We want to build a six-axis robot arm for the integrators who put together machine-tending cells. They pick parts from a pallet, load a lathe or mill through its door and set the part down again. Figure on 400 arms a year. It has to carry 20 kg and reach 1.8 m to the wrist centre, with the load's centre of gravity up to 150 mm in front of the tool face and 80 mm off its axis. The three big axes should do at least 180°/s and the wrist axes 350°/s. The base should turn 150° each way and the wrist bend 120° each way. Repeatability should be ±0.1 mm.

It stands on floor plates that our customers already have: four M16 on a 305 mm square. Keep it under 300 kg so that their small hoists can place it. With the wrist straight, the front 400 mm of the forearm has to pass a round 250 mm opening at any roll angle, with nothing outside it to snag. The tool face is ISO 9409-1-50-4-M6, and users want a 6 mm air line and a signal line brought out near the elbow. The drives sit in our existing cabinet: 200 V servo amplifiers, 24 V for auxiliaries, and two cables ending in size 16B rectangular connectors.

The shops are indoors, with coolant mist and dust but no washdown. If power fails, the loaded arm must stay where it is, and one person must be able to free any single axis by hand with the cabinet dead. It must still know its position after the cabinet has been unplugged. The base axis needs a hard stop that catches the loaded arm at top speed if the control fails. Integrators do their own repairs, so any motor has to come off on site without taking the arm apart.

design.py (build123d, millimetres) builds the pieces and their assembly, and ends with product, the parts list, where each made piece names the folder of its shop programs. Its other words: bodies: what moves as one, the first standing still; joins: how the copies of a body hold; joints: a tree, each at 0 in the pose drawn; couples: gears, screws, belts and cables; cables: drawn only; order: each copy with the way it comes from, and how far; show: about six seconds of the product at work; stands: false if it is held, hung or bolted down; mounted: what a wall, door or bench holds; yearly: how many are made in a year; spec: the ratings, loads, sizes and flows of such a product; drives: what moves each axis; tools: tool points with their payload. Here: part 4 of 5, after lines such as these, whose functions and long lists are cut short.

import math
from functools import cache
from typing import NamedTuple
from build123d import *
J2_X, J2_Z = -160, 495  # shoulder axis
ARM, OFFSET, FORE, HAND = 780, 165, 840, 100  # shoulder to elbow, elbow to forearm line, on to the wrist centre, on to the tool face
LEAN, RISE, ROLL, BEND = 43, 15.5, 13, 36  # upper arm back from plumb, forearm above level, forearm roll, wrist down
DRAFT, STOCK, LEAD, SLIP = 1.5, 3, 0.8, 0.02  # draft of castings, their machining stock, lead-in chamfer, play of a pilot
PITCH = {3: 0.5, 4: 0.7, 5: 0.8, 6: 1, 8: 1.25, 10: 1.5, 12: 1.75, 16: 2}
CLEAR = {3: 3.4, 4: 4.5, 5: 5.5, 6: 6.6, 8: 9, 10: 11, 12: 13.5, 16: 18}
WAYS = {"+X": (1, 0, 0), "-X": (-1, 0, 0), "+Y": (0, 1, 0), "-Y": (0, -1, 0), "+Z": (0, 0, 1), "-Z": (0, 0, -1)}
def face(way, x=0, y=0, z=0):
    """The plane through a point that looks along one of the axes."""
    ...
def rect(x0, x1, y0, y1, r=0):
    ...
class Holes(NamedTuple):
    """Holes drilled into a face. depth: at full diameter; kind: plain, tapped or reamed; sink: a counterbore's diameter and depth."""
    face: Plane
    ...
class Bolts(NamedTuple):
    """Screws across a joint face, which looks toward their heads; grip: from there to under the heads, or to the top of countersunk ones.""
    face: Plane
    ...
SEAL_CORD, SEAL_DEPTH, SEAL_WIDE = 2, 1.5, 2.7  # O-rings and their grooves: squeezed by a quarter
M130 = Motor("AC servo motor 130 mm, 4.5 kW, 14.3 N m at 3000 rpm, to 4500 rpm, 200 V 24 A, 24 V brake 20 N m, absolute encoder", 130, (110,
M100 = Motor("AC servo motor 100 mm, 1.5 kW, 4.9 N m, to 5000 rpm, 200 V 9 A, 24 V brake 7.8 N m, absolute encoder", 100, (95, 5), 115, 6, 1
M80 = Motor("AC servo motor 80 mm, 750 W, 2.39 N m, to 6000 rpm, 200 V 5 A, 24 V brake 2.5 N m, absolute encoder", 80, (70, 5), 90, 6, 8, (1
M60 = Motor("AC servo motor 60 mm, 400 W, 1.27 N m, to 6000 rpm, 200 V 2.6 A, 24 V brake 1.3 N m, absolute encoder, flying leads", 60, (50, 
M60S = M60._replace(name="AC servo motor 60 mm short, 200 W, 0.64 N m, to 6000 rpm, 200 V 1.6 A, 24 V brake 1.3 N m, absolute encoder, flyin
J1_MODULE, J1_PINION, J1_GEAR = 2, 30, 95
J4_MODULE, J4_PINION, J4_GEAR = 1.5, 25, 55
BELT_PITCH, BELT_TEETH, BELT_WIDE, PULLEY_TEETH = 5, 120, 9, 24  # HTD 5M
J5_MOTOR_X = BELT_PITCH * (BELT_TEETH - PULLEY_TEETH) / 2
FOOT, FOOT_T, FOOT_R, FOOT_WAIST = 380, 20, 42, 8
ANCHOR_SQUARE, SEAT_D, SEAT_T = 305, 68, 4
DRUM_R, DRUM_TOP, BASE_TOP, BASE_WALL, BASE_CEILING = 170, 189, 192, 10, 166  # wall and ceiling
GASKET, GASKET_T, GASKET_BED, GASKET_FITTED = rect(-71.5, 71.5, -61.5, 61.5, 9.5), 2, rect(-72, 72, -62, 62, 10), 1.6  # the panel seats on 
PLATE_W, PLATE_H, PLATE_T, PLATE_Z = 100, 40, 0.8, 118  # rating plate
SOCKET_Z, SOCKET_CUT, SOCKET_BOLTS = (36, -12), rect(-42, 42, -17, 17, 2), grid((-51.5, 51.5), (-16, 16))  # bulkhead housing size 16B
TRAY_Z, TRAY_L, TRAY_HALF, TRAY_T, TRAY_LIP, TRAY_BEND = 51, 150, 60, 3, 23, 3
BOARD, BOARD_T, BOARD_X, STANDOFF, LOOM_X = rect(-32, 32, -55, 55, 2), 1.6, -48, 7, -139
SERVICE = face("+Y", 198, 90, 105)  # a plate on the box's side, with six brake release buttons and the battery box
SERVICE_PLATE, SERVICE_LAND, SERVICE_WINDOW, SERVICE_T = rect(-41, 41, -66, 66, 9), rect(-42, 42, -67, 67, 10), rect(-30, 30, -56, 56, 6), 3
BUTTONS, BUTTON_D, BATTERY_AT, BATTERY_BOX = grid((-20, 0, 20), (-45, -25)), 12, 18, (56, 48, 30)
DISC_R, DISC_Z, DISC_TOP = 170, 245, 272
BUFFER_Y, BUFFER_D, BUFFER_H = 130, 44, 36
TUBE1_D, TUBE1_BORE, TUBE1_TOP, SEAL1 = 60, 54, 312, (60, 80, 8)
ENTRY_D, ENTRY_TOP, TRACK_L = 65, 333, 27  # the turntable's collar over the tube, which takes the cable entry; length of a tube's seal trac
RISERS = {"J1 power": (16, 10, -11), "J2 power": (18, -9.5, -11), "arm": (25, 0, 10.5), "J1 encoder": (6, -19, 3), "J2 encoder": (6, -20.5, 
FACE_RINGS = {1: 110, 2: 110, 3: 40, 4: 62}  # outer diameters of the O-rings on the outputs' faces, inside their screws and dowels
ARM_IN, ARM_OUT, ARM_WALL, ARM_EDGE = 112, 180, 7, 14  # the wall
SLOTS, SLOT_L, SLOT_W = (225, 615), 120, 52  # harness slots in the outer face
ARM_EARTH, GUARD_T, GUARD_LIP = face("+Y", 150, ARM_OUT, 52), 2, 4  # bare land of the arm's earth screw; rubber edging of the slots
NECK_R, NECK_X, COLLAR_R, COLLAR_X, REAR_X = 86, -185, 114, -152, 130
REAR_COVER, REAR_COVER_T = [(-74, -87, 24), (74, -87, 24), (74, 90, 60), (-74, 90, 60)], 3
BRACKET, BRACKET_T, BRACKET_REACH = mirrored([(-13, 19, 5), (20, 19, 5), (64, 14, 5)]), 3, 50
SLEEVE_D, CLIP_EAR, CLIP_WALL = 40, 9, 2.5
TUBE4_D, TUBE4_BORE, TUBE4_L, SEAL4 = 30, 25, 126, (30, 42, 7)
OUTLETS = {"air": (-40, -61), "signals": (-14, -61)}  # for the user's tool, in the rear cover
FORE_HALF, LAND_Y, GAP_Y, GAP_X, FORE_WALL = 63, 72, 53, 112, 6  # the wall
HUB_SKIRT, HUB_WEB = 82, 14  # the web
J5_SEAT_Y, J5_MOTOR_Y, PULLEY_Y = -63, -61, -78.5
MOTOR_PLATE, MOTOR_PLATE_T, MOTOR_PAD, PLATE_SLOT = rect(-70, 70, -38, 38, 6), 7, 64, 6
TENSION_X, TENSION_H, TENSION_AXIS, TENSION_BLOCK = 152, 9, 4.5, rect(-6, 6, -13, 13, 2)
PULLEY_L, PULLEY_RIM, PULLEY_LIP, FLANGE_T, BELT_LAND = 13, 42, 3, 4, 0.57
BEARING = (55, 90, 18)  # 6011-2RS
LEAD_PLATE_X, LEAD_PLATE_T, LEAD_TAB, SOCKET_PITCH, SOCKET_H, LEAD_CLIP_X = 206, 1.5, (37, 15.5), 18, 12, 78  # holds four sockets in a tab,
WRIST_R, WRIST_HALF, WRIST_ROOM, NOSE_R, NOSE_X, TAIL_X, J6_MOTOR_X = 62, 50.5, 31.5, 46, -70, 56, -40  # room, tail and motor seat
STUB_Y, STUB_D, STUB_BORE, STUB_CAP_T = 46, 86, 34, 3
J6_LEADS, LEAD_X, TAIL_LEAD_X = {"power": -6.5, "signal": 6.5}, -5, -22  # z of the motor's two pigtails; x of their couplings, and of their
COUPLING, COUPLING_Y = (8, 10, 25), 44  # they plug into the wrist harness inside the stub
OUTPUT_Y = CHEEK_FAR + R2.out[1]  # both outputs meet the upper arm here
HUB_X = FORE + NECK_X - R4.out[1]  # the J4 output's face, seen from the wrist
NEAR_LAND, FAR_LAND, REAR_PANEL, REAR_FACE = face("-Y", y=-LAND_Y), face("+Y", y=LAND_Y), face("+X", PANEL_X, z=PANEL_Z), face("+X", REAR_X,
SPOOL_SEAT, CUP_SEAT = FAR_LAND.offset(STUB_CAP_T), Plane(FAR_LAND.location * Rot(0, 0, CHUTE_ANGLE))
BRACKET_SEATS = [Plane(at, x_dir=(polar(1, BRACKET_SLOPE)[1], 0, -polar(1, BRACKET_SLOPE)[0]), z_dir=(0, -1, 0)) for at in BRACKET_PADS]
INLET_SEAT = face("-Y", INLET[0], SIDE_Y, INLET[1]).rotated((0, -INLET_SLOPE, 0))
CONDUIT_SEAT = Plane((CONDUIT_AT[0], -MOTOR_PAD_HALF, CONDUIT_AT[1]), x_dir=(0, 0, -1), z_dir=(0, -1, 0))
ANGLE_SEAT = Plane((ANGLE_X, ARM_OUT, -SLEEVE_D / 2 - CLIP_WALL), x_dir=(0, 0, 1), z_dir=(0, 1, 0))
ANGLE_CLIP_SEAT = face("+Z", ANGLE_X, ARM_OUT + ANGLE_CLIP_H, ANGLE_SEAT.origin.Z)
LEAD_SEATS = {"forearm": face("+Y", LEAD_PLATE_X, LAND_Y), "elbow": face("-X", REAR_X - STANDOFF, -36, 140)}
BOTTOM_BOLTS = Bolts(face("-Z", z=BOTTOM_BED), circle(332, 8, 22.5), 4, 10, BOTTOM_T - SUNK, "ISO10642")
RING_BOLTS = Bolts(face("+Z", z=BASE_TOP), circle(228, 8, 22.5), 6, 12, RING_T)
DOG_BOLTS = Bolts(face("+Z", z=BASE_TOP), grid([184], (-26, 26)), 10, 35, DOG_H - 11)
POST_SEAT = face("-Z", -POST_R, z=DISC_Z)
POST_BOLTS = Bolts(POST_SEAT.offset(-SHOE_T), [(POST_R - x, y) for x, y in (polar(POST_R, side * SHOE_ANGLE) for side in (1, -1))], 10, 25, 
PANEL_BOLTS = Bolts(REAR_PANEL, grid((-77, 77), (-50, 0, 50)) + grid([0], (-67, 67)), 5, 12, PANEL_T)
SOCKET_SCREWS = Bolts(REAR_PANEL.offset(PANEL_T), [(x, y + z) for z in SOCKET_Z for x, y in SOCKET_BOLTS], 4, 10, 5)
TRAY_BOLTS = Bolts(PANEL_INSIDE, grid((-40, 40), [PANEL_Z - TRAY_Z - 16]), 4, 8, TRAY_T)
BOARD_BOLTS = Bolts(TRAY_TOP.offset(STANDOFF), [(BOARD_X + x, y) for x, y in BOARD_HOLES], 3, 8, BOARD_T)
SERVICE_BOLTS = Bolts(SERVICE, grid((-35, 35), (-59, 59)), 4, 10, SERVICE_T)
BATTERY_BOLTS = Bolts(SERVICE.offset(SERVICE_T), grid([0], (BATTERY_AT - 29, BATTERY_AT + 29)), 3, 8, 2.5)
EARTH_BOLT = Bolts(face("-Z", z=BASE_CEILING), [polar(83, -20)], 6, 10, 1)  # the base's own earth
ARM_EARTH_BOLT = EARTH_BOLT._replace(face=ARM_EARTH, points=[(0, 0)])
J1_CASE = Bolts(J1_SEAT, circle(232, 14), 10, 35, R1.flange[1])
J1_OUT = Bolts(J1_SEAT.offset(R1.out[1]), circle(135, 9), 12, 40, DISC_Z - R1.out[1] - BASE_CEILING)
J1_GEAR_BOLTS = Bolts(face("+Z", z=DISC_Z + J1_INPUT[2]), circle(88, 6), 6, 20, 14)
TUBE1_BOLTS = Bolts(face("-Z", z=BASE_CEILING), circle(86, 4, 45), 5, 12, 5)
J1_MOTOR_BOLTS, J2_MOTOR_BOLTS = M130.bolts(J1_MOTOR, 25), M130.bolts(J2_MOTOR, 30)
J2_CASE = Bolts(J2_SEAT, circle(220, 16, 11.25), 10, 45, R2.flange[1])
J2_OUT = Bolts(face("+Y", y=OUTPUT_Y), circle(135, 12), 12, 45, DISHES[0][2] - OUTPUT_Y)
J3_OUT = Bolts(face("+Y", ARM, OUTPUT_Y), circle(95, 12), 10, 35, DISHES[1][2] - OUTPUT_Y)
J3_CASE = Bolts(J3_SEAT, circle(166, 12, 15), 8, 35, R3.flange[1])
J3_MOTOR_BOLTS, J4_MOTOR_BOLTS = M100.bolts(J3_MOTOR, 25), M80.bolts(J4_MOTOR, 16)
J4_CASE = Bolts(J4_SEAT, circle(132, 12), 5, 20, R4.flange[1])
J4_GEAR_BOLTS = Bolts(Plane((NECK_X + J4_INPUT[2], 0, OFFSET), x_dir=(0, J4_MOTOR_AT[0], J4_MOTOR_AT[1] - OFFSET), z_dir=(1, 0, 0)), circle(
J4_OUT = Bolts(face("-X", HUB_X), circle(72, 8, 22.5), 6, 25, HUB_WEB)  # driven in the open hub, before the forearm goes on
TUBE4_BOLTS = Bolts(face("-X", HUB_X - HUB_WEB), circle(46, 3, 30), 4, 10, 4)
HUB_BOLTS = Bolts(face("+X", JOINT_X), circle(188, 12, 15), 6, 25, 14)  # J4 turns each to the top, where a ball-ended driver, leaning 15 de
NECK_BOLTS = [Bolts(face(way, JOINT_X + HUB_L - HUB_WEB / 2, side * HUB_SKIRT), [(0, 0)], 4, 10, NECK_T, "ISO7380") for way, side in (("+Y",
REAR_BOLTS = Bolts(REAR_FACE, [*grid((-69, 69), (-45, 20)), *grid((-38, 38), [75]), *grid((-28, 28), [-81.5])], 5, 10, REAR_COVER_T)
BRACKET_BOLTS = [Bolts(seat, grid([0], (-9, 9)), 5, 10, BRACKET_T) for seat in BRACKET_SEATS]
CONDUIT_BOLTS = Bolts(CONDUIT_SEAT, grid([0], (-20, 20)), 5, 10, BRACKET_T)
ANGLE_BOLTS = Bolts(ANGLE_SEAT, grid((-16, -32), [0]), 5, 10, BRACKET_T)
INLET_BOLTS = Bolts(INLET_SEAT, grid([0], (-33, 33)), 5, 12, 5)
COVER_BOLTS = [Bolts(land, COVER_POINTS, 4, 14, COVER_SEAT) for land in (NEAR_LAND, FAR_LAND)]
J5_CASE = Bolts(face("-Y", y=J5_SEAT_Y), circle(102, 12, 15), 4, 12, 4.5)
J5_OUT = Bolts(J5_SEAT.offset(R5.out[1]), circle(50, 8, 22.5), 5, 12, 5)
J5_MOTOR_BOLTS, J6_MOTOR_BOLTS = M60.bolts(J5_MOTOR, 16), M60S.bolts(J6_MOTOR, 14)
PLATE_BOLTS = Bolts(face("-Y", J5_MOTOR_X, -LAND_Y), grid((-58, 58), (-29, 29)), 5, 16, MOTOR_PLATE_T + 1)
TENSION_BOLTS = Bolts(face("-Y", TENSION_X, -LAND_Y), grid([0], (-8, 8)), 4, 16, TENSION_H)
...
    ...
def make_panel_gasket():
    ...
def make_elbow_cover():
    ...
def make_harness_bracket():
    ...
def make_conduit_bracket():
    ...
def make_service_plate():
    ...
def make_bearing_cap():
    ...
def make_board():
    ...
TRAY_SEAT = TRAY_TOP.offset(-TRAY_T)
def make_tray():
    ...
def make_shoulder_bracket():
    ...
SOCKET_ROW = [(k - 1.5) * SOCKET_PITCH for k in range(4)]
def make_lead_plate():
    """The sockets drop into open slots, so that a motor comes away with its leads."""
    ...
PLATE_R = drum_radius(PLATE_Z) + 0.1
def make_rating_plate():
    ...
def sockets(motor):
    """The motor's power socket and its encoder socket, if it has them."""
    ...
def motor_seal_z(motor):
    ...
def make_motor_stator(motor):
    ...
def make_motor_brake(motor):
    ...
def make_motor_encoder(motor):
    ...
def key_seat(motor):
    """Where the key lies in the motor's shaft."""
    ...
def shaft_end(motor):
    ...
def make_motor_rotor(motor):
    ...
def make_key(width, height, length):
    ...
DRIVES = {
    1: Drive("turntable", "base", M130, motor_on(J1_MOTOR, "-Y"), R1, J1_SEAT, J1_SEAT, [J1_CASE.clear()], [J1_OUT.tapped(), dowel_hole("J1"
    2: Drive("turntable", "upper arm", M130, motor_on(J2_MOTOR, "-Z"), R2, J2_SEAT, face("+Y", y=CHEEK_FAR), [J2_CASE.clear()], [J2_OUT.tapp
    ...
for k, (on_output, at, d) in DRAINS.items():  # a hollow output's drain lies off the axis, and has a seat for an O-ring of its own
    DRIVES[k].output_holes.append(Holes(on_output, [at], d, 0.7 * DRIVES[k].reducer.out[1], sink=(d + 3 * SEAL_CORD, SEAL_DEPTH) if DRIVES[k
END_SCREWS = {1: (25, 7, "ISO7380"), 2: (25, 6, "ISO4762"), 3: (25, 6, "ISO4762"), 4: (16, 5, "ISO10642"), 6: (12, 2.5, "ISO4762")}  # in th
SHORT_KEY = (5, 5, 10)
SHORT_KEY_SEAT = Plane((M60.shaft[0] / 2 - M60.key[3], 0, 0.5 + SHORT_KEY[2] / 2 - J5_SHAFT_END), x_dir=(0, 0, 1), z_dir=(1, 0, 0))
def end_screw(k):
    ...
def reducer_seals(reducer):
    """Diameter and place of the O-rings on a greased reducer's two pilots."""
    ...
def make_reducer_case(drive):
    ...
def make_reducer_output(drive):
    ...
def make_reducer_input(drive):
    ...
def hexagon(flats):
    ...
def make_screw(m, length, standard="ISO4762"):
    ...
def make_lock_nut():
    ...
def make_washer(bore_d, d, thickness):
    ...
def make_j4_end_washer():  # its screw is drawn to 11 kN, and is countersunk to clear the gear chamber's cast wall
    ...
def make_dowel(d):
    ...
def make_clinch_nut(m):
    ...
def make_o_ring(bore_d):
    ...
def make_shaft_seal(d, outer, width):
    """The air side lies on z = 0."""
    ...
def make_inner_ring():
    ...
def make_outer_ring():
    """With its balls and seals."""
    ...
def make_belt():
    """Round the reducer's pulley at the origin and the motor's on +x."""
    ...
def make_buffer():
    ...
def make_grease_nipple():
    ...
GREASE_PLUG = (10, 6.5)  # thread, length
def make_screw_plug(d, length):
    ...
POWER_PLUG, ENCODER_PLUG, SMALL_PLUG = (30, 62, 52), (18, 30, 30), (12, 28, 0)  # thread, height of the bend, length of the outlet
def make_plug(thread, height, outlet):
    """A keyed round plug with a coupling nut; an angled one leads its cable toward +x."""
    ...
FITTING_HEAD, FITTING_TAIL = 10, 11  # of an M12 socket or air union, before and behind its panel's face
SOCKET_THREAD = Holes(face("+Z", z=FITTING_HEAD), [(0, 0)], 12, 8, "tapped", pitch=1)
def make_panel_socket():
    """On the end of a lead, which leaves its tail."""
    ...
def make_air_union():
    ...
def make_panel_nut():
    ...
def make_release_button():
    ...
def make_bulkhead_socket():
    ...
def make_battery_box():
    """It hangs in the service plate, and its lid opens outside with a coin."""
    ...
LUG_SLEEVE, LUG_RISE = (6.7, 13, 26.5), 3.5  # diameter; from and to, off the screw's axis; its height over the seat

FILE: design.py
def make_earth_lug():
    """The wire leaves along +x."""
    d, start, end = LUG_SLEEVE
    with BuildPart() as lug:
        rod(12, 0, EARTH_BOLT.grip)
        prism(rect(0, start + 1, -2.4, 2.4), Plane.XY, EARTH_BOLT.grip)
        rod(d, start, end, face("+X", z=LUG_RISE))
        rod(6.4, -1, 2, mode=Mode.SUBTRACT)
    return lug.part


CLIP_WIDE = 15


def clip_loop(d):
    return face("+Y", d / 2 + CLIP_EAR, z=d / 2 + CLIP_WALL)


def make_p_clip(name):
    d = CLIPS[name][0]
    with BuildPart() as clip:
        prism(rect(-8, d / 2 + CLIP_EAR, -CLIP_WIDE / 2, CLIP_WIDE / 2, 2), Plane.XY, CLIP_WALL - 0.01)
        rod(d + 2 * CLIP_WALL - 0.02, -CLIP_WIDE / 2 - 1, CLIP_WIDE / 2 + 1, clip_loop(d))
        rod(d, -CLIP_WIDE, CLIP_WIDE, clip_loop(d), Mode.SUBTRACT)
        drill(Holes(face("+Z", z=CLIP_WALL), [(0, 0)], CLEAR[6], CLIP_WALL))
    return clip.part


GRIP_L, GRIP_SQUEEZE, LEAD_D = 15, 0.3, {"power": 6, "signal": 5}

def grommet(bore_d, lip, leads):
    """A split rubber plug under z = 0, which seals a bore and holds its leads: (diameter, x, y)."""
    r = bore_d / 2 + GRIP_SQUEEZE
    with BuildPart() as grip:
        turn([(0, -GRIP_L), (r, -GRIP_L, -1), (r, 0), *([(r + lip, 0), (r + lip, 3, -1), (0, 3)] if lip else [(0, 0)])])
        for d, x, y in leads:
            rod(d, -GRIP_L - 1, 4, face("+Z", x, y), Mode.SUBTRACT)
    return grip.part


def make_cable_entry():
    return grommet(ENTRY_D, 5, RISERS.values())


def coupling_outline(x=0, y=0, by=0):
    thick, wide, _ = COUPLING
    return rect(x - thick / 2 - by, x + thick / 2 + by, y - wide / 2 - by, y + wide / 2 + by, 1)


def make_cable_grip():
    """Closes the stub's bore, and holds the two couplings."""
    with BuildPart() as grip:
        add(grommet(STUB_BORE, 0, []))
        for z in J6_LEADS.values():
            prism(coupling_outline(LEAD_X, -z, -GRIP_SQUEEZE / 2), Plane.XY, -GRIP_L, mode=Mode.SUBTRACT)
    return grip.part


def make_coupling():
    with BuildPart() as coupling:
        prism(coupling_outline(), Plane.XY, COUPLING[2])
        chamfer(coupling.edges().filter_by(Plane.XY), 0.5)
    return coupling.part


BUSH_WALL = {TUBE1_BORE: 2, TUBE4_BORE: 1.5}


def make_bush(outer):
    """Lines a tube's mouth; its flange lies above z = 0."""
    r, wall = outer / 2 + 0.03, BUSH_WALL[outer]
    return turned([(outer / 2 - wall, -15), (r, -15, -0.5), (r, 0), (r + wall, 0), (r + wall, wall), (outer / 2 - wall, wall, wall)])


def make_slot_guard():
    """Rubber edging of U section, over the rim of a slot in the wall under z = 0."""
    with BuildPart() as guard:
        prism(slot(0, GUARD_LIP), Plane.XY.offset(GUARD_T), -ARM_WALL - 2 * GUARD_T)
        extrude(outline(slot(0, 2 * GUARD_LIP)) - outline(slot(0)), ARM_WALL, dir=(0, 0, -1), mode=Mode.SUBTRACT)
        prism(slot(0, -GUARD_T), Plane.XY.offset(GUARD_T), -ARM_WALL - 2 * GUARD_T, mode=Mode.SUBTRACT)
    return guard.part


def make_transport_bolt():
    with BuildPart() as bolt:
        turn([(0, -FOOT_T), (8, -FOOT_T, -1), (8, 0), (12.5, 0), (12.5, 13, -1), (11, 13), (11, 14), (12, 14), (12, 30, -1.6), (0, 30)])
        prism(hexagon(14), face("-Z", z=30), 9, mode=Mode.SUBTRACT)
    return bolt.part


INLET_BEND, INLET_OUTLET = 36, 30


def make_conduit_elbow():
    """The sleeve enters along -x and the leads leave along -z."""
    with BuildPart() as elbow:
        prism(rect(-27, 27, -41, 41, 22), Plane.XY, INLET_BOLTS.grip)
        for wall, mode in ((4, Mode.ADD), (0, Mode.SUBTRACT)):
            r = SLEEVE_D / 2 + wall
            turn([(0, 0), (r + 1, 0), (r + 1, INLET_BEND + r + 1, r * 0.8), (0, INLET_BEND + r + 1)], mode=mode)
            rod(2 * r, 0, INLET_OUTLET, face("+X", z=INLET_BEND - 1), mode)
        drill(INLET_BOLTS.clear(on=Plane.XY))
    return elbow.part


# ---- Where every copy sits: the body that carries it, and its place in that body's coordinates
SHOULDER = Pos(J2_X, 0, J2_Z) * Rot(0, LEAN - 90, 0)
ELBOW = Pos((SHOULDER * Pos(ARM)).position) * Rot(0, RISE, 0)
FOREARM = ELBOW * Pos(-FORE, 0, OFFSET) * Rot(-ROLL, 0, 0)
WRIST = FOREARM * Rot(0, -BEND, 0)
LINKS = {"base": Pos(), "turntable": Pos(), "upper arm": SHOULDER, "elbow": ELBOW, "forearm": FOREARM, "wrist": WRIST, "flange": WRIST}
INPUT = {k: f"J{k} input" if k in (1, 4, 5) else f"J{k} rotor" for k in DRIVES}  # behind a gear or belt stage, the reducer's input is a body of its own
FRAMES = LINKS | {body: LINKS[d.carrier] for k, d in DRIVES.items() for body in (f"J{k} rotor", INPUT[k])}
MOTORS = {1: "Main motor", 2: "Main motor", 3: "Elbow motor", 4: "Roll motor", 5: "Bend motor", 6: "Flange motor"}
PLACES, O_RINGS = {}, {}


def place(name, body, *spots):
    PLACES.setdefault(name, []).extend((body, s.location if isinstance(s, Plane) else s) for s in spots)


def o_ring(owner, bore_d, body, spot):
    name = f"O-ring {bore_d:g}"
    place(name, body, spot)
    O_RINGS.setdefault(owner, []).append(f"{name}-{len(PLACES[name])}")


def spots(holes, up=0):
    return [holes.face.location * Pos(x, y, up) for x, y in holes.points]


def meshing(drive, toward, count):
    """The motor's rotor, turned so that its pinion shows a gap to the centre gear."""
    return Plane(drive.motor_at.origin, x_dir=toward, z_dir=drive.motor_at.z_dir).location * Rot(0, 0, 180 / count)


ROTORS = {k: d.motor_at.location for k, d in DRIVES.items()} | {1: meshing(DRIVES[1], (-1, 0, 0), J1_PINION), 4: meshing(DRIVES[4], -J4_GEAR_BOLTS.face.x_dir, J4_PINION)}
INPUTS = {k: Plane(d.seat.origin, x_dir=d.seat.x_dir if k in (1, 4) else d.motor_at.x_dir, z_dir=d.seat.z_dir).location for k, d in DRIVES.items()}
KEY_NAMES = {k: "Key {} x {} x {}".format(*d.motor.key) for k, d in DRIVES.items()}
PLUG_TURNS = {1: (0, 0), 2: (180, 180), 3: (70, 50)}  # power, encoder
SMALL_PLUGS, PANEL_SOCKETS = {"power": "Motor plug", "signal": "Signal plug"}, {"power": "Power socket", "signal": "Signal socket"}
for k, d in DRIVES.items():
    for part in ("stator", "brake", "encoder"):
        place(f"{MOTORS[k]} {part}", d.carrier, d.motor_at)
    place(f"{MOTORS[k]} rotor", f"J{k} rotor", ROTORS[k])
    place(KEY_NAMES[k], f"J{k} rotor", ROTORS[k] * key_seat(d.motor).location)
    place(f"J{k} reducer case", d.carrier, d.seat)
    place(f"J{k} reducer output", d.other, d.output_seat)
    place(f"J{k} reducer input", INPUT[k], INPUTS[k])
    for (pilot, z), body, seat in zip(reducer_seals(d.reducer), (d.carrier, d.other), (d.seat, d.output_seat)):
        o_ring(f"J{k} reducer", pilot - 2 * SEAL_DEPTH, body, seat.offset(z))
    if d.motor.side >= 80:
        o_ring(f"J{k} motor", d.motor.pilot[0] - 2 * SEAL_DEPTH, d.carrier, d.motor_at.offset(motor_seal_z(d.motor)))
    if d.reducer.hollow:
        on_output, at, drain = DRAINS[k]
        o_ring(f"J{k} drain", drain + SEAL_CORD, d.other, on_output.location * Pos(*at, -SEAL_DEPTH / 2))
    for name, socket, angle in zip(("Power plug", "Encoder plug") if k <= 3 else SMALL_PLUGS.values(), sockets(d.motor), PLUG_TURNS.get(k, (0, 0))):
        place(name, d.carrier, d.motor_at.location * socket.face.location * Rot(0, 0, angle))

PULLEYS = [face("-Y", x, PULLEY_Y) for x in (0, J5_MOTOR_X)]
TENSION_BOLT = Bolts(face("-X", TENSION_X + TENSION_BLOCK[0][0], -LAND_Y - TENSION_AXIS), [(0, 0)], 4, 30, 6, "ISO4017")
END_WASHERS = {1: (8.4, 34, END_SCREWS[1][1]), 4: (CLEAR[M80.shaft[2]], 25, END_SCREWS[4][1])}  # the J1 screw is drawn to 20 kN, which bends its washer with 520 MPa of 1200
place("Base", "base", Pos())
place("Anchor seat", "base", *[b.face.offset(-b.steps[0][1]) for b in SEAT_BORES])
place("Transport bolt", "base", SEAT_BORES[0].face.offset(SEAT_T - SEAT_BORES[0].steps[0][1]))
place("Guard ring", "base", RING_BOLTS.face)
place("Stop dog", "base", DOG_SEAT)
place("Rating plate", "base", Pos(-PLATE_R, 0, PLATE_Z) * Rot(0, DRAFT, 0) * Pos(PLATE_R) * Rot(0, 0, 180))
for k, body, flange, d, floor in ((1, "base", face("+Z", z=BASE_CEILING), TUBE1_D, J1_FLOOR), (4, "forearm", face("+X", HUB_X - HUB_WEB), TUBE4_D, face("+X", HUB_X))):
    place(f"J{k} tube", body, flange)
    o_ring(f"J{k} tube", d + 4 - 2 * SEAL_DEPTH, body, flange.offset(TUBE_RING_Z))
    o_ring(f"J{k} face", FACE_RINGS[k] - 2 * SEAL_CORD, body, floor.offset(-SEAL_DEPTH / 2))
for k, (floor, _, _) in ARM_GROOVES.items():
    o_ring("Upper arm", FACE_RINGS[k] - 2 * SEAL_CORD, "upper arm", floor.offset(-SEAL_DEPTH / 2))
place("J1 bush", "base", face("-Z", z=BASE_CEILING - TUBE1_BOLTS.grip))
place("J4 bush", "forearm", TUBE4_BOLTS.face.offset(TUBE4_BOLTS.grip), face("+X", HUB_X - HUB_WEB + TUBE4_L))
place("Earth lug", "base", spots(EARTH_BOLT)[0] * Rot(0, 0, -20))
place("Earth lug", "upper arm", ARM_EARTH)
place("Bottom plate", "base", BOTTOM_BOLTS.face)
place("Panel gasket", "base", REAR_PANEL.offset(-(GASKET_T + GASKET_FITTED) / 2))
place("Connector panel", "base", REAR_PANEL)
place("Bulkhead socket", "base", *[SOCKET_SCREWS.face.location * Pos(0, z) for z in SOCKET_Z])
place("Tray", "base", TRAY_SEAT)
place("Standoff", "base", *spots(BOARD_BOLTS, -STANDOFF - TRAY_T))
place("Standoff M6", "base", *spots(CLIP_BOLTS["Loom clip"][0], -STANDOFF - TRAY_T))
place("Service plate", "base", SERVICE)
place("Release button", "base", *[BATTERY_BOLTS.face.location * Pos(x, y) for x, y in BUTTONS])
place("Button nut", "base", *[SERVICE.location * Pos(x, y) * Rot(180, 0, 0) for x, y in BUTTONS])
place("Clinch nut M3", "base", *[s * Rot(180, 0, 0) for s in spots(BATTERY_BOLTS, -SERVICE_T)])
place("Board", "base", BOARD_BOLTS.face.location * Pos(BOARD_X))
place("Battery box", "base", BATTERY_BOLTS.face.location * Pos(0, BATTERY_AT))
place("Turntable", "turntable", Pos())
place("Stop post", "turntable", POST_SEAT)
place("Cable entry", "turntable", face("+Z", z=ENTRY_TOP))
place("Conduit bracket", "turntable", CONDUIT_SEAT)
place("J1 seal", "turntable", SEAL1_BORE.face.offset(-SEAL1_BORE.steps[0][1]))
place("Buffer", "turntable", *[h.face for h in BUFFER_HOLES])
place("J1 gear", "J1 input", J1_GEAR_BOLTS.face)
place("J4 gear", "J4 input", J4_GEAR_BOLTS.face)
for k in END_WASHERS:
    place(f"J{k} pinion", f"J{k} rotor", ROTORS[k])
    place(f"J{k} end washer", f"J{k} rotor", ROTORS[k] * Pos(0, 0, DRIVES[k].motor.shaft[1] + 1))
for body, nipples in (("turntable", TURNTABLE_NIPPLES), ("elbow", ELBOW_NIPPLES)):
    place("Grease nipple", body, *[p.face for p in nipples])
for body, plugs in (("base", [BASE_PLUG]), ("turntable", TURNTABLE_PLUGS), ("upper arm", ARM_PLUGS), ("forearm", [HUB_PLUG])):
    place("Grease plug", body, *[p.face.offset(-0.5) for p in plugs])
for name, (_, seats) in CLIPS.items():
    for body, seat in seats:
        place(name, body, seat)
for name, (bolts, at, d) in DOWELS.items():
    place(f"Dowel {d}", "forearm" if name == "hub" else DRIVES[int(name[1])].other, bolts.face.location * Pos(*at, -DOWEL_L[d] / 2))
place("Upper arm", "upper arm", Pos())
place("Slot guard", "upper arm", *[face("+Y", x, ARM_OUT) for x in SLOTS])
place("Elbow housing", "elbow", Pos())
place("Elbow cover", "elbow", REAR_FACE)
place("J4 seal", "elbow", SEAL4_BORE.face.offset(-SEAL4_BORE.steps[0][1]))
place("Harness bracket", "elbow", *BRACKET_SEATS)
place("Clinch nut M6", "elbow", *[seat.location * Pos(*CLIP_AT) * Rot(180, 0, 0) for seat in BRACKET_SEATS])
place("Clinch nut M6", "turntable", CONDUIT_SEAT.location * Pos(*CLIP_AT) * Rot(180, 0, 0))
place("Shoulder bracket", "upper arm", ANGLE_SEAT)
place("Clinch nut M6", "upper arm", ANGLE_CLIP_SEAT.offset(-BRACKET_T).location * Rot(180, 0, 0))
WRIST_LEADS = {(5, "power"): (-1, -1), (5, "signal"): (1, -1), (6, "power"): (-1, 1), (6, "signal"): (1, 1)}  # place in the forearm's clamp: to the side, and off the plate


def lead_place(link, lead):
    """A wrist lead's place across a lead plate's clamp, and that of its socket."""
    side, up = WRIST_LEADS[lead]
    up *= 1 if link == "forearm" else -1
    return side, up, side * SOCKET_ROW[2 if up > 0 else 3]


for link, seat in LEAD_SEATS.items():
    place("Lead plate", link, seat)
    place("Clinch nut M6", link, seat.location * Pos(*LEAD_CLIP_AT) * Rot(180, 0, 0))
    for lead in WRIST_LEADS:
        tab = seat.location * face("+X", LEAD_PLATE_T, lead_place(link, lead)[2], SOCKET_H).location
        place(PANEL_SOCKETS[lead[1]], link, tab)
        place(SMALL_PLUGS[lead[1]], link, tab * Pos(0, 0, FITTING_HEAD))
        place("Socket nut", link, tab * Pos(0, 0, -LEAD_PLATE_T) * Rot(180, 0, 0))
place("Standoff M4", "elbow", *spots(LEAD_BOLTS["elbow"], -STANDOFF - REAR_COVER_T))
for name, at in zip(("Air union", "Signal socket"), OUTLETS.values()):
    place(name, "elbow", REAR_FACE.location * Pos(*at, REAR_COVER_T))
    place("Socket nut", "elbow", REAR_FACE.location * Pos(*at) * Rot(180, 0, 0))
place("Conduit elbow", "elbow", INLET_SEAT)
place("Forearm hub", "forearm", HUB_FACE)
place("Neck cover", "forearm", *[HUB_FACE.location * Rot(0, 0, angle) for angle in (0, 180)])
place("Forearm", "forearm", Pos())
place("Forearm cover", "forearm", NEAR_LAND, FAR_LAND)
place("Motor plate", "forearm", PLATE_BOLTS.face)
place("Plate washer", "forearm", *spots(PLATE_BOLTS, MOTOR_PLATE_T))
place("Tension block", "forearm", TENSION_BOLTS.face)
place("Lock nut", "forearm", TENSION_BOLT.face)
place("Belt", "forearm", PULLEYS[0].offset((PULLEY_LIP + PULLEY_L - BELT_WIDE) / 2))
place("Outer ring", "forearm", FAR_LAND.offset(-BEARING[2]))
place("Key 5 x 5 x 10", "J5 input", INPUTS[5] * SHORT_KEY_SEAT.location)
for name, body, seat in zip(("Reducer pulley", "Motor pulley"), ("J5 input", "J5 rotor"), PULLEYS):
    place(name, body, seat)
    place("Pulley flange", body, seat.offset(PULLEY_L))
place("Wrist body", "wrist", Pos())
place("Wrist cap", "wrist", CAP_SEAT)
place("Wrist stub", "wrist", STUB_BOLTS.face)
place("Cable grip", "wrist", face("+Y", y=STUB_Y + GRIP_L + 2))
place("Inner ring", "wrist", FAR_LAND.offset(-BEARING[2]))
COUPLINGS = {"power": "Power coupling", "signal": "Signal coupling"}
for kind, name in COUPLINGS.items():
    place(name, "wrist", face("+Y", LEAD_X, COUPLING_Y, J6_LEADS[kind]))
place("Bearing cap", "wrist", FAR_LAND)
place("Lead drum", "wrist", SPOOL_SEAT)
place("Lead cup", "forearm", CUP_SEAT)
place("Tool flange", "flange", J6_OUT.face)


SCREWS = {
    "Ring screw": [("base", RING_BOLTS)], "Dog screw": [("base", DOG_BOLTS)], "Post screw": [("turntable", POST_BOLTS)], "Bottom screw": [("base", BOTTOM_BOLTS)], "Panel screw": [("base", PANEL_BOLTS)], "Socket screw": [("base", SOCKET_SCREWS)],
    "Tray screw": [("base", TRAY_BOLTS)], "Board screw": [("base", BOARD_BOLTS)], "Battery screw": [("base", BATTERY_BOLTS)], "Service screw": [("base", SERVICE_BOLTS)], "J1 tube screw": [("base", TUBE1_BOLTS)],
    "Earth screw": [("base", EARTH_BOLT), ("upper arm", ARM_EARTH_BOLT)], "Lead plate screw": list(LEAD_BOLTS.items()), **{f"J{k} end screw": [(f"J{k} rotor", end_screw(k))] for k in END_SCREWS},
    "J1 case screw": [("turntable", J1_CASE)], "J1 output screw": [("base", J1_OUT)], "J1 gear screw": [("J1 input", J1_GEAR_BOLTS)], "J1 motor screw": [("turntable", J1_MOTOR_BOLTS)],
    "J2 case screw": [("turntable", J2_CASE)], "J2 output screw": [("upper arm", J2_OUT)], "J2 motor screw": [("turntable", J2_MOTOR_BOLTS)],
    "J3 case screw": [("elbow", J3_CASE)], "J3 output screw": [("upper arm", J3_OUT)], "J3 motor screw": [("elbow", J3_MOTOR_BOLTS)],
    "J4 case screw": [("elbow", J4_CASE)], "J4 output screw": [("forearm", J4_OUT)], "J4 gear screw": [("J4 input", J4_GEAR_BOLTS)], "J4 motor screw": [("elbow", J4_MOTOR_BOLTS)],
    "J4 tube screw": [("forearm", TUBE4_BOLTS)], "Hub screw": [("forearm", HUB_BOLTS)], "Neck screw": [("forearm", b) for b in NECK_BOLTS],
    "Elbow cover screw": [("elbow", REAR_BOLTS)], "Bracket screw": [("elbow", b) for b in BRACKET_BOLTS] + [("turntable", CONDUIT_BOLTS), ("upper arm", ANGLE_BOLTS)], "Inlet screw": [("elbow", INLET_BOLTS)],
    "J5 case screw": [("forearm", J5_CASE)], "J5 output screw": [("wrist", J5_OUT)], "J5 motor screw": [("forearm", J5_MOTOR_BOLTS)], "Plate screw": [("forearm", PLATE_BOLTS)],
    "Pulley screw": [(body, PULLEY_BOLT._replace(face=seat.offset(PULLEY_L))) for body, seat in zip(("J5 input", "J5 rotor"), PULLEYS)],
    "Block screw": [("forearm", TENSION_BOLTS)], "Tension bolt": [("forearm", TENSION_BOLT)], "Cover screw": [("forearm", b) for b in COVER_BOLTS],
    "Stub screw": [("wrist", STUB_BOLTS)], "Bearing cap screw": [("wrist", STUB_CAP_BOLTS)], "Wrist cap screw": [("wrist", CAP_BOLTS)], "Drum screw": [("wrist", SPOOL_BOLTS)], "Cup screw": [("forearm", CUP_BOLTS)],
    "J6 case screw": [("wrist", J6_CASE)], "J6 output screw": [("flange", J6_OUT)], "J6 motor screw": [("wrist", J6_MOTOR_BOLTS)],
    "Clip screw": [(body, bolts) for name, (_, seats) in CLIPS.items() for (body, _), bolts in zip(seats, CLIP_BOLTS[name])],
}
for name, rows in SCREWS.items():
    for body, bolts in rows:
        place(name, body, *spots(bolts, bolts.grip))


def copies(name, piece=None):
    if piece is None:
        bolts = SCREWS[name][0][1]
        piece = make_screw(bolts.m, bolts.length, bolts.standard)
    return [FRAMES[body] * spot * piece for body, spot in PLACES[name]]


if __name__ == "__main__":
    assembly = Compound(children=[
        *copies("Base", make_base()),  # Base
        *copies("Anchor seat", make_anchor_seat()),  # Anchor seat
        *copies("Transport bolt", make_transport_bolt()),  # Transport bolt
        *copies("Guard ring", make_guard_ring()),  # Guard ring
        *copies("Stop dog", make_stop_dog()),  # Stop dog
        *copies("Rating plate", make_rating_plate()),  # Rating plate
        *copies("J1 tube", make_j1_tube()),  # J1 tube
        *copies("J4 tube", make_j4_tube()),  # J4 tube
        *copies("Earth lug", make_earth_lug()),  # Earth lug
        *copies("Bottom plate", make_bottom_plate()),  # Bottom plate
        *copies("Panel gasket", make_panel_gasket()),  # Panel gasket
        *copies("Connector panel", make_connector_panel()),  # Connector panel
        *copies("Bulkhead socket", make_bulkhead_socket()),  # Bulkhead socket
        *copies("Tray", make_tray()),  # Tray
        *copies("Board", make_board()),  # Board
        *copies("Battery box", make_battery_box()),  # Battery box
        *copies("Turntable", make_turntable()),  # Turntable
        *copies("Stop post", make_stop_post()),  # Stop post
        *copies("Buffer", make_buffer()),  # Buffer
        *copies("J1 gear", make_j1_gear()),  # J1 gear
        *copies("J4 gear", make_j4_gear()),  # J4 gear
        *copies("J1 pinion", make_j1_pinion()),  # J1 pinion
        *copies("J4 pinion", make_j4_pinion()),  # J4 pinion
        *copies("Grease nipple", make_grease_nipple()),  # Grease nipple
        *copies("Grease plug", make_screw_plug(*GREASE_PLUG)),  # Grease plug
        *copies("P-clip", make_p_clip("P-clip")),  # P-clip
        *copies("Conduit clip", make_p_clip("Conduit clip")),  # Conduit clip
        *copies("Loom clip", make_p_clip("Loom clip")),  # Loom clip
        *copies("Lead clip", make_p_clip("Lead clip")),  # Lead clip
        *copies("Upper arm", make_upper_arm()),  # Upper arm
        *copies("Elbow housing", make_elbow_housing()),  # Elbow housing
        *copies("Elbow cover", make_elbow_cover()),  # Elbow cover
        *copies("Harness bracket", make_harness_bracket()),  # Harness bracket
        *copies("Conduit elbow", make_conduit_elbow()),  # Conduit elbow
        *copies("Forearm hub", make_forearm_hub()),  # Forearm hub
        *copies("Neck cover", make_neck_cover()),  # Neck cover
        *copies("Cable grip", make_cable_grip()),  # Cable grip
        *copies("Forearm", make_forearm()),  # Forearm
        *copies("Forearm cover", make_forearm_cover()),  # Forearm cover
        *copies("Motor plate", make_motor_plate()),  # Motor plate
        *copies("Tension block", make_tension_block()),  # Tension block
        *copies("Lock nut", make_lock_nut()),  # Lock nut
        *copies("Belt", make_belt()),  # Belt
        *copies("Outer ring", make_outer_ring()),  # Outer ring
        *copies("Reducer pulley", make_reducer_pulley()),  # Reducer pulley
        *copies("Pulley flange", make_pulley_flange()),  # Pulley flange
        *copies("Motor pulley", make_motor_pulley()),  # Motor pulley
        *copies("Wrist body", make_wrist_body()),  # Wrist body
        *copies("Wrist cap", make_wrist_cap()),  # Wrist cap
        *copies("Wrist stub", make_wrist_stub()),  # Wrist stub
        *copies("Inner ring", make_inner_ring()),  # Inner ring
        *copies("Bearing cap", make_bearing_cap()),  # Bearing cap
        *copies("Lead drum", make_lead_drum()),  # Lead drum
        *copies("Lead cup", make_lead_cup()),  # Lead cup
        *copies("Power coupling", make_coupling()),  # Power coupling
        *copies("Signal coupling", make_coupling()),  # Signal coupling
        *copies("Tool flange", make_tool_flange()),  # Tool flange
        *copies("Service plate", make_service_plate()),  # Service plate
        *copies("Conduit bracket", make_conduit_bracket()),  # Conduit bracket
        *copies("Shoulder bracket", make_shoulder_bracket()),  # Shoulder bracket
        *copies("Lead plate", make_lead_plate()),  # Lead plate

        *copies("Release button", make_release_button()),  # Release button
        *copies("Button nut", make_panel_nut()),  # Button nut
        *copies("Power socket", make_panel_socket()),  # Power socket
        *copies("Signal socket", make_panel_socket()),  # Signal socket
        *copies("Air union", make_air_union()),  # Air union
        *copies("Socket nut", make_panel_nut()),  # Socket nut
        *copies("Cable entry", make_cable_entry()),  # Cable entry
        *copies("J1 bush", make_bush(TUBE1_BORE)),  # J1 bush
        *copies("J4 bush", make_bush(TUBE4_BORE)),  # J4 bush
        *copies("Slot guard", make_slot_guard()),  # Slot guard
        *copies("Main motor stator", make_motor_stator(M130)),  # Main motor stator
        *copies("Main motor brake", make_motor_brake(M130)),  # Main motor brake
        *copies("Main motor encoder", make_motor_encoder(M130)),  # Main motor encoder
        *copies("Main motor rotor", make_motor_rotor(M130)),  # Main motor rotor
        *copies("J1 reducer case", make_reducer_case(DRIVES[1])),  # J1 reducer case
        *copies("J1 reducer output", make_reducer_output(DRIVES[1])),  # J1 reducer output
        *copies("J1 reducer input", make_reducer_input(DRIVES[1])),  # J1 reducer input
        *copies("J2 reducer case", make_reducer_case(DRIVES[2])),  # J2 reducer case
        *copies("J2 reducer output", make_reducer_output(DRIVES[2])),  # J2 reducer output
        *copies("J2 reducer input", make_reducer_input(DRIVES[2])),  # J2 reducer input
        *copies("Elbow motor stator", make_motor_stator(M100)),  # Elbow motor stator
        *copies("Elbow motor brake", make_motor_brake(M100)),  # Elbow motor brake
        *copies("Elbow motor encoder", make_motor_encoder(M100)),  # Elbow motor encoder
        *copies("Elbow motor rotor", make_motor_rotor(M100)),  # Elbow motor rotor
        *copies("J3 reducer case", make_reducer_case(DRIVES[3])),  # J3 reducer case
        *copies("J3 reducer output", make_reducer_output(DRIVES[3])),  # J3 reducer output
        *copies("J3 reducer input", make_reducer_input(DRIVES[3])),  # J3 reducer input
        *copies("Roll motor stator", make_motor_stator(M80)),  # Roll motor stator
        *copies("Roll motor brake", make_motor_brake(M80)),  # Roll motor brake
        *copies("Roll motor encoder", make_motor_encoder(M80)),  # Roll motor encoder
        *copies("Roll motor rotor", make_motor_rotor(M80)),  # Roll motor rotor
        *copies("J4 reducer case", make_reducer_case(DRIVES[4])),  # J4 reducer case
        *copies("J4 reducer output", make_reducer_output(DRIVES[4])),  # J4 reducer output
        *copies("J4 reducer input", make_reducer_input(DRIVES[4])),  # J4 reducer input
        *copies("Bend motor stator", make_motor_stator(M60)),  # Bend motor stator
        *copies("Bend motor brake", make_motor_brake(M60)),  # Bend motor brake
        *copies("Bend motor encoder", make_motor_encoder(M60)),  # Bend motor encoder
        *copies("Bend motor rotor", make_motor_rotor(M60)),  # Bend motor rotor
        *copies("J5 reducer case", make_reducer_case(DRIVES[5])),  # J5 reducer case
        *copies("J5 reducer output", make_reducer_output(DRIVES[5])),  # J5 reducer output
        *copies("J5 reducer input", make_reducer_input(DRIVES[5])),  # J5 reducer input
        *copies("Flange motor stator", make_motor_stator(M60S)),  # Flange motor stator
        *copies("Flange motor brake", make_motor_brake(M60S)),  # Flange motor brake
        *copies("Flange motor encoder", make_motor_encoder(M60S)),  # Flange motor encoder
        *copies("Flange motor rotor", make_motor_rotor(M60S)),  # Flange motor rotor
        *copies("J6 reducer case", make_reducer_case(DRIVES[6])),  # J6 reducer case
        *copies("J6 reducer output", make_reducer_output(DRIVES[6])),  # J6 reducer output
        *copies("J6 reducer input", make_reducer_input(DRIVES[6])),  # J6 reducer input
        *copies("Key 8 x 7 x 40", make_key(8, 7, 40)),  # Key 8 x 7 x 40
        *copies("O-ring 201", make_o_ring(201)),  # O-ring 201
        *copies("O-ring 167", make_o_ring(167)),  # O-ring 167
        *copies("O-ring 107", make_o_ring(107)),  # O-ring 107
        *copies("Power plug", make_plug(*POWER_PLUG)),  # Power plug
        *copies("Encoder plug", make_plug(*ENCODER_PLUG)),  # Encoder plug
        *copies("O-ring 199", make_o_ring(199)),  # O-ring 199
        *copies("Key 8 x 7 x 32", make_key(8, 7, 32)),  # Key 8 x 7 x 32
        *copies("O-ring 147", make_o_ring(147)),  # O-ring 147
        *copies("O-ring 121", make_o_ring(121)),  # O-ring 121
        *copies("O-ring 92", make_o_ring(92)),  # O-ring 92
        *copies("Key 6 x 6 x 25", make_key(6, 6, 25)),  # Key 6 x 6 x 25
        *copies("O-ring 112", make_o_ring(112)),  # O-ring 112
        *copies("O-ring 67", make_o_ring(67)),  # O-ring 67
        *copies("Motor plug", make_plug(*SMALL_PLUG)),  # Motor plug
        *copies("Signal plug", make_plug(*SMALL_PLUG)),  # Signal plug
        *copies("Key 5 x 5 x 20", make_key(5, 5, 20)),  # Key 5 x 5 x 20
        *copies("O-ring 61", make_o_ring(61)),  # O-ring 61
        *copies("O-ring 106", make_o_ring(106)),  # O-ring 106
        *copies("O-ring 36", make_o_ring(36)),  # O-ring 36
        *copies("O-ring 31", make_o_ring(31)),  # O-ring 31
        *copies("O-ring 58", make_o_ring(58)),  # O-ring 58
        *copies("O-ring 10", make_o_ring(10)),  # O-ring 10
        *copies("O-ring 8", make_o_ring(8)),  # O-ring 8
        *copies("Standoff", make_washer(3, STANDOFFS[3], STANDOFF + TRAY_T)),  # Standoff
        *copies("Standoff M4", make_washer(4, STANDOFFS[4], STANDOFF + REAR_COVER_T)),  # Standoff M4
        *copies("Standoff M6", make_washer(6, STANDOFFS[6], STANDOFF + TRAY_T)),  # Standoff M6
        *copies("Clinch nut M3", make_clinch_nut(3)),  # Clinch nut M3
        *copies("J1 seal", make_shaft_seal(*SEAL1)),  # J1 seal
        *copies("J1 end washer", make_washer(*END_WASHERS[1])),  # J1 end washer
        *copies("J4 end washer", make_j4_end_washer()),  # J4 end washer
        *copies("Dowel 8", make_dowel(8)),  # Dowel 8
        *copies("Dowel 6", make_dowel(6)),  # Dowel 6
        *copies("Dowel 4", make_dowel(4)),  # Dowel 4
        *copies("J4 seal", make_shaft_seal(*SEAL4)),  # J4 seal
        *copies("Clinch nut M6", make_clinch_nut(6)),  # Clinch nut M6
        *copies("Plate washer", make_washer(5.3, 10, 1)),  # Plate washer
        *copies("Key 5 x 5 x 10", make_key(5, 5, 10)),  # Key 5 x 5 x 10
        *copies("Ring screw"),  # Ring screw
        *copies("Dog screw"),  # Dog screw
        *copies("Post screw"),  # Post screw
        *copies("Bottom screw"),  # Bottom screw
        *copies("Panel screw"),  # Panel screw
        *copies("Socket screw"),  # Socket screw
        *copies("Tray screw"),  # Tray screw
        *copies("Board screw"),  # Board screw
        *copies("Battery screw"),  # Battery screw
        *copies("J1 tube screw"),  # J1 tube screw
        *copies("Earth screw"),  # Earth screw
        *copies("J1 case screw"),  # J1 case screw
        *copies("J1 output screw"),  # J1 output screw
        *copies("J1 gear screw"),  # J1 gear screw
        *copies("J1 motor screw"),  # J1 motor screw
        *copies("J1 end screw"),  # J1 end screw
        *copies("J2 case screw"),  # J2 case screw
        *copies("J2 output screw"),  # J2 output screw
        *copies("J2 motor screw"),  # J2 motor screw
        *copies("J3 case screw"),  # J3 case screw
        *copies("J3 output screw"),  # J3 output screw
        *copies("J3 motor screw"),  # J3 motor screw
        *copies("J4 case screw"),  # J4 case screw
        *copies("J4 output screw"),  # J4 output screw
        *copies("J4 gear screw"),  # J4 gear screw
        *copies("J4 motor screw"),  # J4 motor screw
        *copies("J4 end screw"),  # J4 end screw
        *copies("J4 tube screw"),  # J4 tube screw
        *copies("Hub screw"),  # Hub screw
        *copies("Neck screw"),  # Neck screw
        *copies("Elbow cover screw"),  # Elbow cover screw
        *copies("Bracket screw"),  # Bracket screw
        *copies("Inlet screw"),  # Inlet screw
        *copies("J5 case screw"),  # J5 case screw
        *copies("J5 output screw"),  # J5 output screw
        *copies("J5 motor screw"),  # J5 motor screw
        *copies("Plate screw"),  # Plate screw
        *copies("Pulley screw"),  # Pulley screw
        *copies("Block screw"),  # Block screw
        *copies("Tension bolt"),  # Tension bolt
        *copies("Cover screw"),  # Cover screw
        *copies("Stub screw"),  # Stub screw
        *copies("Bearing cap screw"),  # Bearing cap screw
        *copies("Drum screw"),  # Drum screw
        *copies("Cup screw"),  # Cup screw
        *copies("Wrist cap screw"),  # Wrist cap screw
        *copies("J6 case screw"),  # J6 case screw
        *copies("J6 output screw"),  # J6 output screw
        *copies("J6 motor screw"),  # J6 motor screw
        *copies("Clip screw"),  # Clip screw
        *copies("Service screw"),  # Service screw
        *copies("Lead plate screw"),  # Lead plate screw
        *copies("J2 end screw"),  # J2 end screw
        *copies("J3 end screw"),  # J3 end screw
        *copies("J6 end screw"),  # J6 end screw
    ])


def names(*pieces):
    """All copies of a piece, or the one that is named."""
    return [c for p in pieces for c in ([f"{p}-{k + 1}" for k in range(len(PLACES[p]))] if p in PLACES else [p])]


def on(body, *pieces):
    return [f"{p}-{k + 1}" for p in pieces for k, (carrier, _) in enumerate(PLACES[p]) if carrier == body]


def point(body, at):
    return [round(v, 3) for v in (FRAMES[body] * Pos(*at)).position]


def way(body, along):
    return [round(v, 6) for v in Plane(FRAMES[body]).from_local_coords(Vector(WAYS.get(along, along) if isinstance(along, str) else along).normalized()) - FRAMES[body].position]


def threads(*patterns):
    return [{"male": False, "d": h.d, "pitch": h.pitch or PITCH[h.d], "from": list(h.face.from_local_coords((x, y, 0))), "to": list(h.face.from_local_coords((x, y, -h.depth)))} for h in patterns if h.kind == "tapped" for x, y in h.points]


def stud(d, pitch, length):
    return [{"male": True, "d": d, "pitch": pitch, "from": [0, 0, 0], "to": [0, 0, -length]}]


def made(name, material, finish, **more):
    return {name: {"folder": name.lower().replace(" ", "_"), "material": material, "finish": finish, **more}}


def bought(name, what, material, finish, grams, **more):
    return {name: {"bought": what, "material": material, "finish": finish, "grams": round(grams, 1), **more}}


WHITE, BLUE, BLACK, IRON, ALLOY, BAR, SHEET, STEEL, TEMPERED = "#f4f4f2 paint", "#0a58e0 paint", "#111111 paint", "ductile iron", "aluminium A356", "aluminium 6061-T6", "steel DC01", "steel C45", "alloy steel 42CrMo4"
PIECES = {}
for row in [("Base", IRON, WHITE), ("Turntable", IRON, WHITE), ("Upper arm", IRON, WHITE), ("Elbow housing", ALLOY, WHITE), ("Forearm hub", ALLOY, WHITE), ("Forearm", ALLOY, WHITE), ("Forearm cover", ALLOY, WHITE),
            ("Wrist body", ALLOY, "#0a8ff0 paint"), ("Neck cover", "PC-ABS", "#f4f4f2 plastic"), ("Wrist cap", BAR, "#0a8ff0 paint"), ("Guard ring", "aluminium 1050-H14", BLUE), ("Anchor seat", STEEL, "blackened steel"), ("Stop dog", TEMPERED, "blackened steel"),
            ("J1 tube", STEEL, "bright steel"), ("J4 tube", STEEL, "bright steel"), ("Wrist stub", STEEL, "bright steel"), ("Bearing cap", SHEET, "zinc steel"), ("Tool flange", STEEL, "blackened steel"),
            *[(name, TEMPERED, "grey steel") for name in WHEELS], ("Motor pulley", BAR, "aluminium"), ("Reducer pulley", BAR, "aluminium"), ("Pulley flange", STEEL, "blackened steel"), ("Motor plate", BAR, "aluminium"),
            ("Tension block", STEEL, "blackened steel"), ("Connector panel", "mild steel S235", WHITE), ("Panel gasket", "rubber NBR", "black rubber"), ("Tray", "galvanised steel DX51D", "zinc steel"), ("Board", "FR4", "green plastic"),
            ("Elbow cover", "aluminium 5052-H32", WHITE), ("Harness bracket", SHEET, "#78828c paint"), ("Rating plate", "aluminium 5052-H32", "#aab8d0 paint"), ("Stop post", TEMPERED, "nickel"),
            ("Service plate", "mild steel S235", WHITE), ("Conduit bracket", SHEET, "zinc steel"), ("Lead plate", "galvanised steel DX51D", "zinc steel"), ("Lead drum", "PA12", "white plastic"), ("Lead cup", "PA12", "white plastic"),
            ("Bottom plate", "aluminium 5052-H32", "aluminium"), ("Shoulder bracket", SHEET, "#78828c paint")]:
    PIECES |= made(*row)
for k, d in DRIVES.items():
    motor, reducer = d.motor, d.reducer
    for part, share, finish, tapped in (("stator", 0.5, BLACK, sockets(motor)[:1]), ("rotor", 0.25, "bright steel", [shaft_end(motor)]), ("brake", 0.2, BLACK, []), ("encoder", 0.05, BLACK, sockets(motor)[1:])):
        PIECES |= bought(f"{MOTORS[k]} {part}", motor.name, "steel", finish, share * motor.grams, threads=threads(*tapped))
    for part, grams, seat, holes in zip(("case", "output", "input"), reducer.grams, (d.seat, d.output_seat, d.seat), (d.case_holes, d.output_holes, d.input_holes)):
        finish = {2: WHITE, 6: "blackened steel"}.get(k, "grey steel") if part != "input" else "bright steel"
        PIECES |= bought(f"J{k} reducer {part}", reducer.name, "alloy steel", finish, grams, threads=threads(*(seen_from(seat, h) for h in holes)))
for w, h, length in {d.motor.key[:3] for d in DRIVES.values()} | {SHORT_KEY}:
    PIECES |= bought(f"Key {w} x {h} x {length}", f"parallel key DIN6885 A {w} x {h} x {length}, steel C45", STEEL, "bright steel", w * h * length * 0.0075)
for name, rows in SCREWS.items():
    bolts = rows[0][1]
    PIECES[name] = {"bought": f"{bolts.standard} M{bolts.m}x{bolts.length}", "finish": "zinc steel" if name in ("Tension bolt", "Neck screw", "Earth screw") else "blackened steel"}
PIECES |= {name: {"bought": f"ORING {name.split()[-1]}x{SEAL_CORD}"} for name in PLACES if name.startswith("O-ring")}
PIECES |= {name: {"bought": what} for name, what in (*[(f"Dowel {d}", f"ISO2338 {d}x{length}") for d, length in DOWEL_L.items()], ("Standoff", "STANDOFF M3x10"), ("Standoff M4", "STANDOFF M4x10"), ("Standoff M6", "STANDOFF M6x10"),
                                                      ("Clinch nut M3", "CLINCH M3"), ("Clinch nut M6", "CLINCH M6"), ("Plate washer", "ISO7089 M5"), ("Lock nut", "ISO4032 M4"))}
for row, more in [
    (("J1 seal", "rotary shaft seal {} x {} x {}, type AS with dust lip, nbr".format(*SEAL1), "rubber", "black rubber", 39), {}),
    (("J4 seal", "rotary shaft seal {} x {} x {}, type AS with dust lip, nbr".format(*SEAL4), "rubber", "black rubber", 10), {}),
    (("J1 end washer", "shaft end washer {} x {} x {}, hardened".format(*END_WASHERS[1]), STEEL, "blackened steel", 47), {}),
    (("J4 end washer", "shaft end washer {} x {} x {}, countersunk, hardened".format(*END_WASHERS[4]), STEEL, "blackened steel", 17), {}),
    (("Inner ring", "ball bearing 6011-2RS, {} x {} x {}".format(*BEARING), "bearing steel", "bright steel", 140), {}),
    (("Outer ring", "ball bearing 6011-2RS, {} x {} x {}".format(*BEARING), "bearing steel", "bright steel", 250), {}),
    (("Belt", f"timing belt round-tooth {BELT_PITCH} mm, {BELT_WIDE} wide, endless, {BELT_PITCH * BELT_TEETH} long, {BELT_TEETH} teeth", "rubber", "black rubber", 19), {}),
    (("Buffer", f"solid polyurethane stop buffer, 90 Shore A, {BUFFER_D} x {BUFFER_H} with M10 stud", "rubber", "#3c464e rubber", 90), {"threads": stud(10, 1.5, 14)}),
    (("Grease nipple", "cone-head grease nipple M10 x 1", "steel", "blackened steel", 6), {"threads": stud(10, 1, 5.5)}),
    (("Grease plug", "taper screw plug DIN906 M10x1", "steel", "blackened steel", 3), {"threads": stud(GREASE_PLUG[0], 1, GREASE_PLUG[1])}),
    (("Power plug", "angled motor power plug, keyed, 9 poles, 500 V 46 A", "aluminium", "#1c1e12 paint", 190), {"threads": stud(POWER_PLUG[0], 1, 7)}),
    (("Encoder plug", "angled encoder plug, keyed, 10 poles, shielded", "zinc", "nickel", 55), {"threads": stud(ENCODER_PLUG[0], 1, 7)}),
    (("Motor plug", "M12 power plug, M-coded, 5 poles and earth, 630 V 8 A", "zinc", "nickel", 18), {"threads": stud(SMALL_PLUG[0], 1, 7)}),
    (("Signal plug", "M12 signal plug, A-coded, 8 poles, shielded, 30 V 2 A", "zinc", "nickel", 18), {"threads": stud(SMALL_PLUG[0], 1, 7)}),
    (("Power socket", "M12 power panel socket, M-coded, 5 poles and earth, 630 V 8 A", "zinc", "nickel", 12), {"threads": stud(12, 1, FITTING_TAIL) + threads(SOCKET_THREAD)}),
    (("Signal socket", "M12 signal panel socket, A-coded, 8 poles, shielded, 30 V 2 A", "zinc", "nickel", 12), {"threads": stud(12, 1, FITTING_TAIL) + threads(SOCKET_THREAD)}),
    (("Air union", "push-in bulkhead union M12 x 1, 6 mm tube, 10 bar", "brass", "nickel", 12), {"threads": stud(12, 1, FITTING_TAIL)}),
    (("Socket nut", "panel nut M12 x 1", "brass", "nickel", 1.1), {"threads": threads(Holes(face("+Z", z=3), [(0, 0)], 12, 3, "tapped", pitch=1))}),
    (("Release button", "panel push button 12 mm, momentary, flush, 2 A", "stainless steel 304", "stainless steel", 5.8), {"threads": stud(BUTTON_D, 0.75, 12)}),
    (("Button nut", "panel nut M12 x 0.75", "brass", "nickel", 1.1), {"threads": threads(Holes(face("+Z", z=3), [(0, 0)], BUTTON_D, 3, "tapped", pitch=0.75))}),
    (("Bulkhead socket", "heavy-duty bulkhead socket size 16B with modular insert, 500 V 70 A", "aluminium", "grey paint", 260), {}),
    (("Battery box", "panel battery box with sealed lid, 6 AA lithium primary cells in parallel, each with its diode, 3.6 V, with lead and plug", "ABS", "black plastic", 150), {}),
    (("Earth lug", "insulated earth ring lug, 6.4 hole, for 6 mm2, 48 A", "copper", "tin", 2), {}),
    *[((name, f"cushioned harness clamp {d} mm, M6", "zinc steel", "black rubber", 5 + d / 2), {}) for name, (d, _) in CLIPS.items()],
    (("Cable entry", f"split cable entry grommet for a {ENTRY_D} mm bore, five leads, IP65, with strain relief", "rubber", "black rubber", 50), {}),
    (("Cable grip", f"split cable grommet for a {STUB_BORE} mm bore, for two small connectors", "rubber", "black rubber", 12), {}),
    (("Power coupling", "latching wire-to-wire connector pair, keyed, 6 poles, 600 V 5 A", "PA6", "black plastic", 3), {}),
    (("Signal coupling", "latching wire-to-wire connector pair, keyed, 8 poles, gold contacts, 125 V 2 A", "PA6", "white plastic", 3), {}),
    *[((f"J{k} bush", f"flanged plastic bush {d - 2 * BUSH_WALL[d]:g} x {d} x 15", "PA6", "black plastic", d / 8), {}) for k, d in ((1, TUBE1_BORE), (4, TUBE4_BORE))],
    (("Slot guard", f"rubber edging for a {ARM_WALL} mm wall, cut to length", "rubber", "black rubber", 14), {}),
    (("Transport bolt", "pallet bolt, socket head 16 mm, with captive spacer", "steel", "nickel", 135), {}),
    (("Conduit elbow", f"flanged conduit elbow 90 degrees for a {SLEEVE_D} mm sleeve, with seal", "PA6", "black plastic", 70), {}),
]:
    PIECES |= bought(*row, **more)

# Axis, place, direction, range about the zero pose, angle as drawn, speed, rated and peak torque, ratio of the reducer.
# The controller keeps the ranges, and any narrower ones, by safety-rated limits; J1 meets its dog 1.4 degrees beyond them, and J2 its buffers 4 to 5 degrees beyond.
AXES = {
    1: ("base", "turntable", (0, 0, DISC_Z), "+Z", (-170, 170), 0, 206, 1176, 2940, 36.75),
    2: ("turntable", "upper arm", (J2_X, OUTPUT_Y, J2_Z), "-Y", (-100, 155), -LEAN, 206, 1470, 4000, 121),
    3: ("upper arm", "elbow", (ARM, OUTPUT_Y, 0), "-Y", (-160, 86), LEAN - RISE, 238, 500, 1500, 121),
    4: ("elbow", "forearm", (NECK_X, 0, OFFSET), "-X", (-200, 200), ROLL, 480, 76, 216, 27),
    5: ("forearm", "wrist", (0, 0, 0), "-Y", (-135, 135), BEND, 412, 63, 137, 80),
    6: ("wrist", "flange", (NOSE_X, 0, 0), "-X", (-360, 360), 0, 705, 22, 56, 50),
}
JOINTS, COUPLES, MOTOR_DRIVES = [], [], []
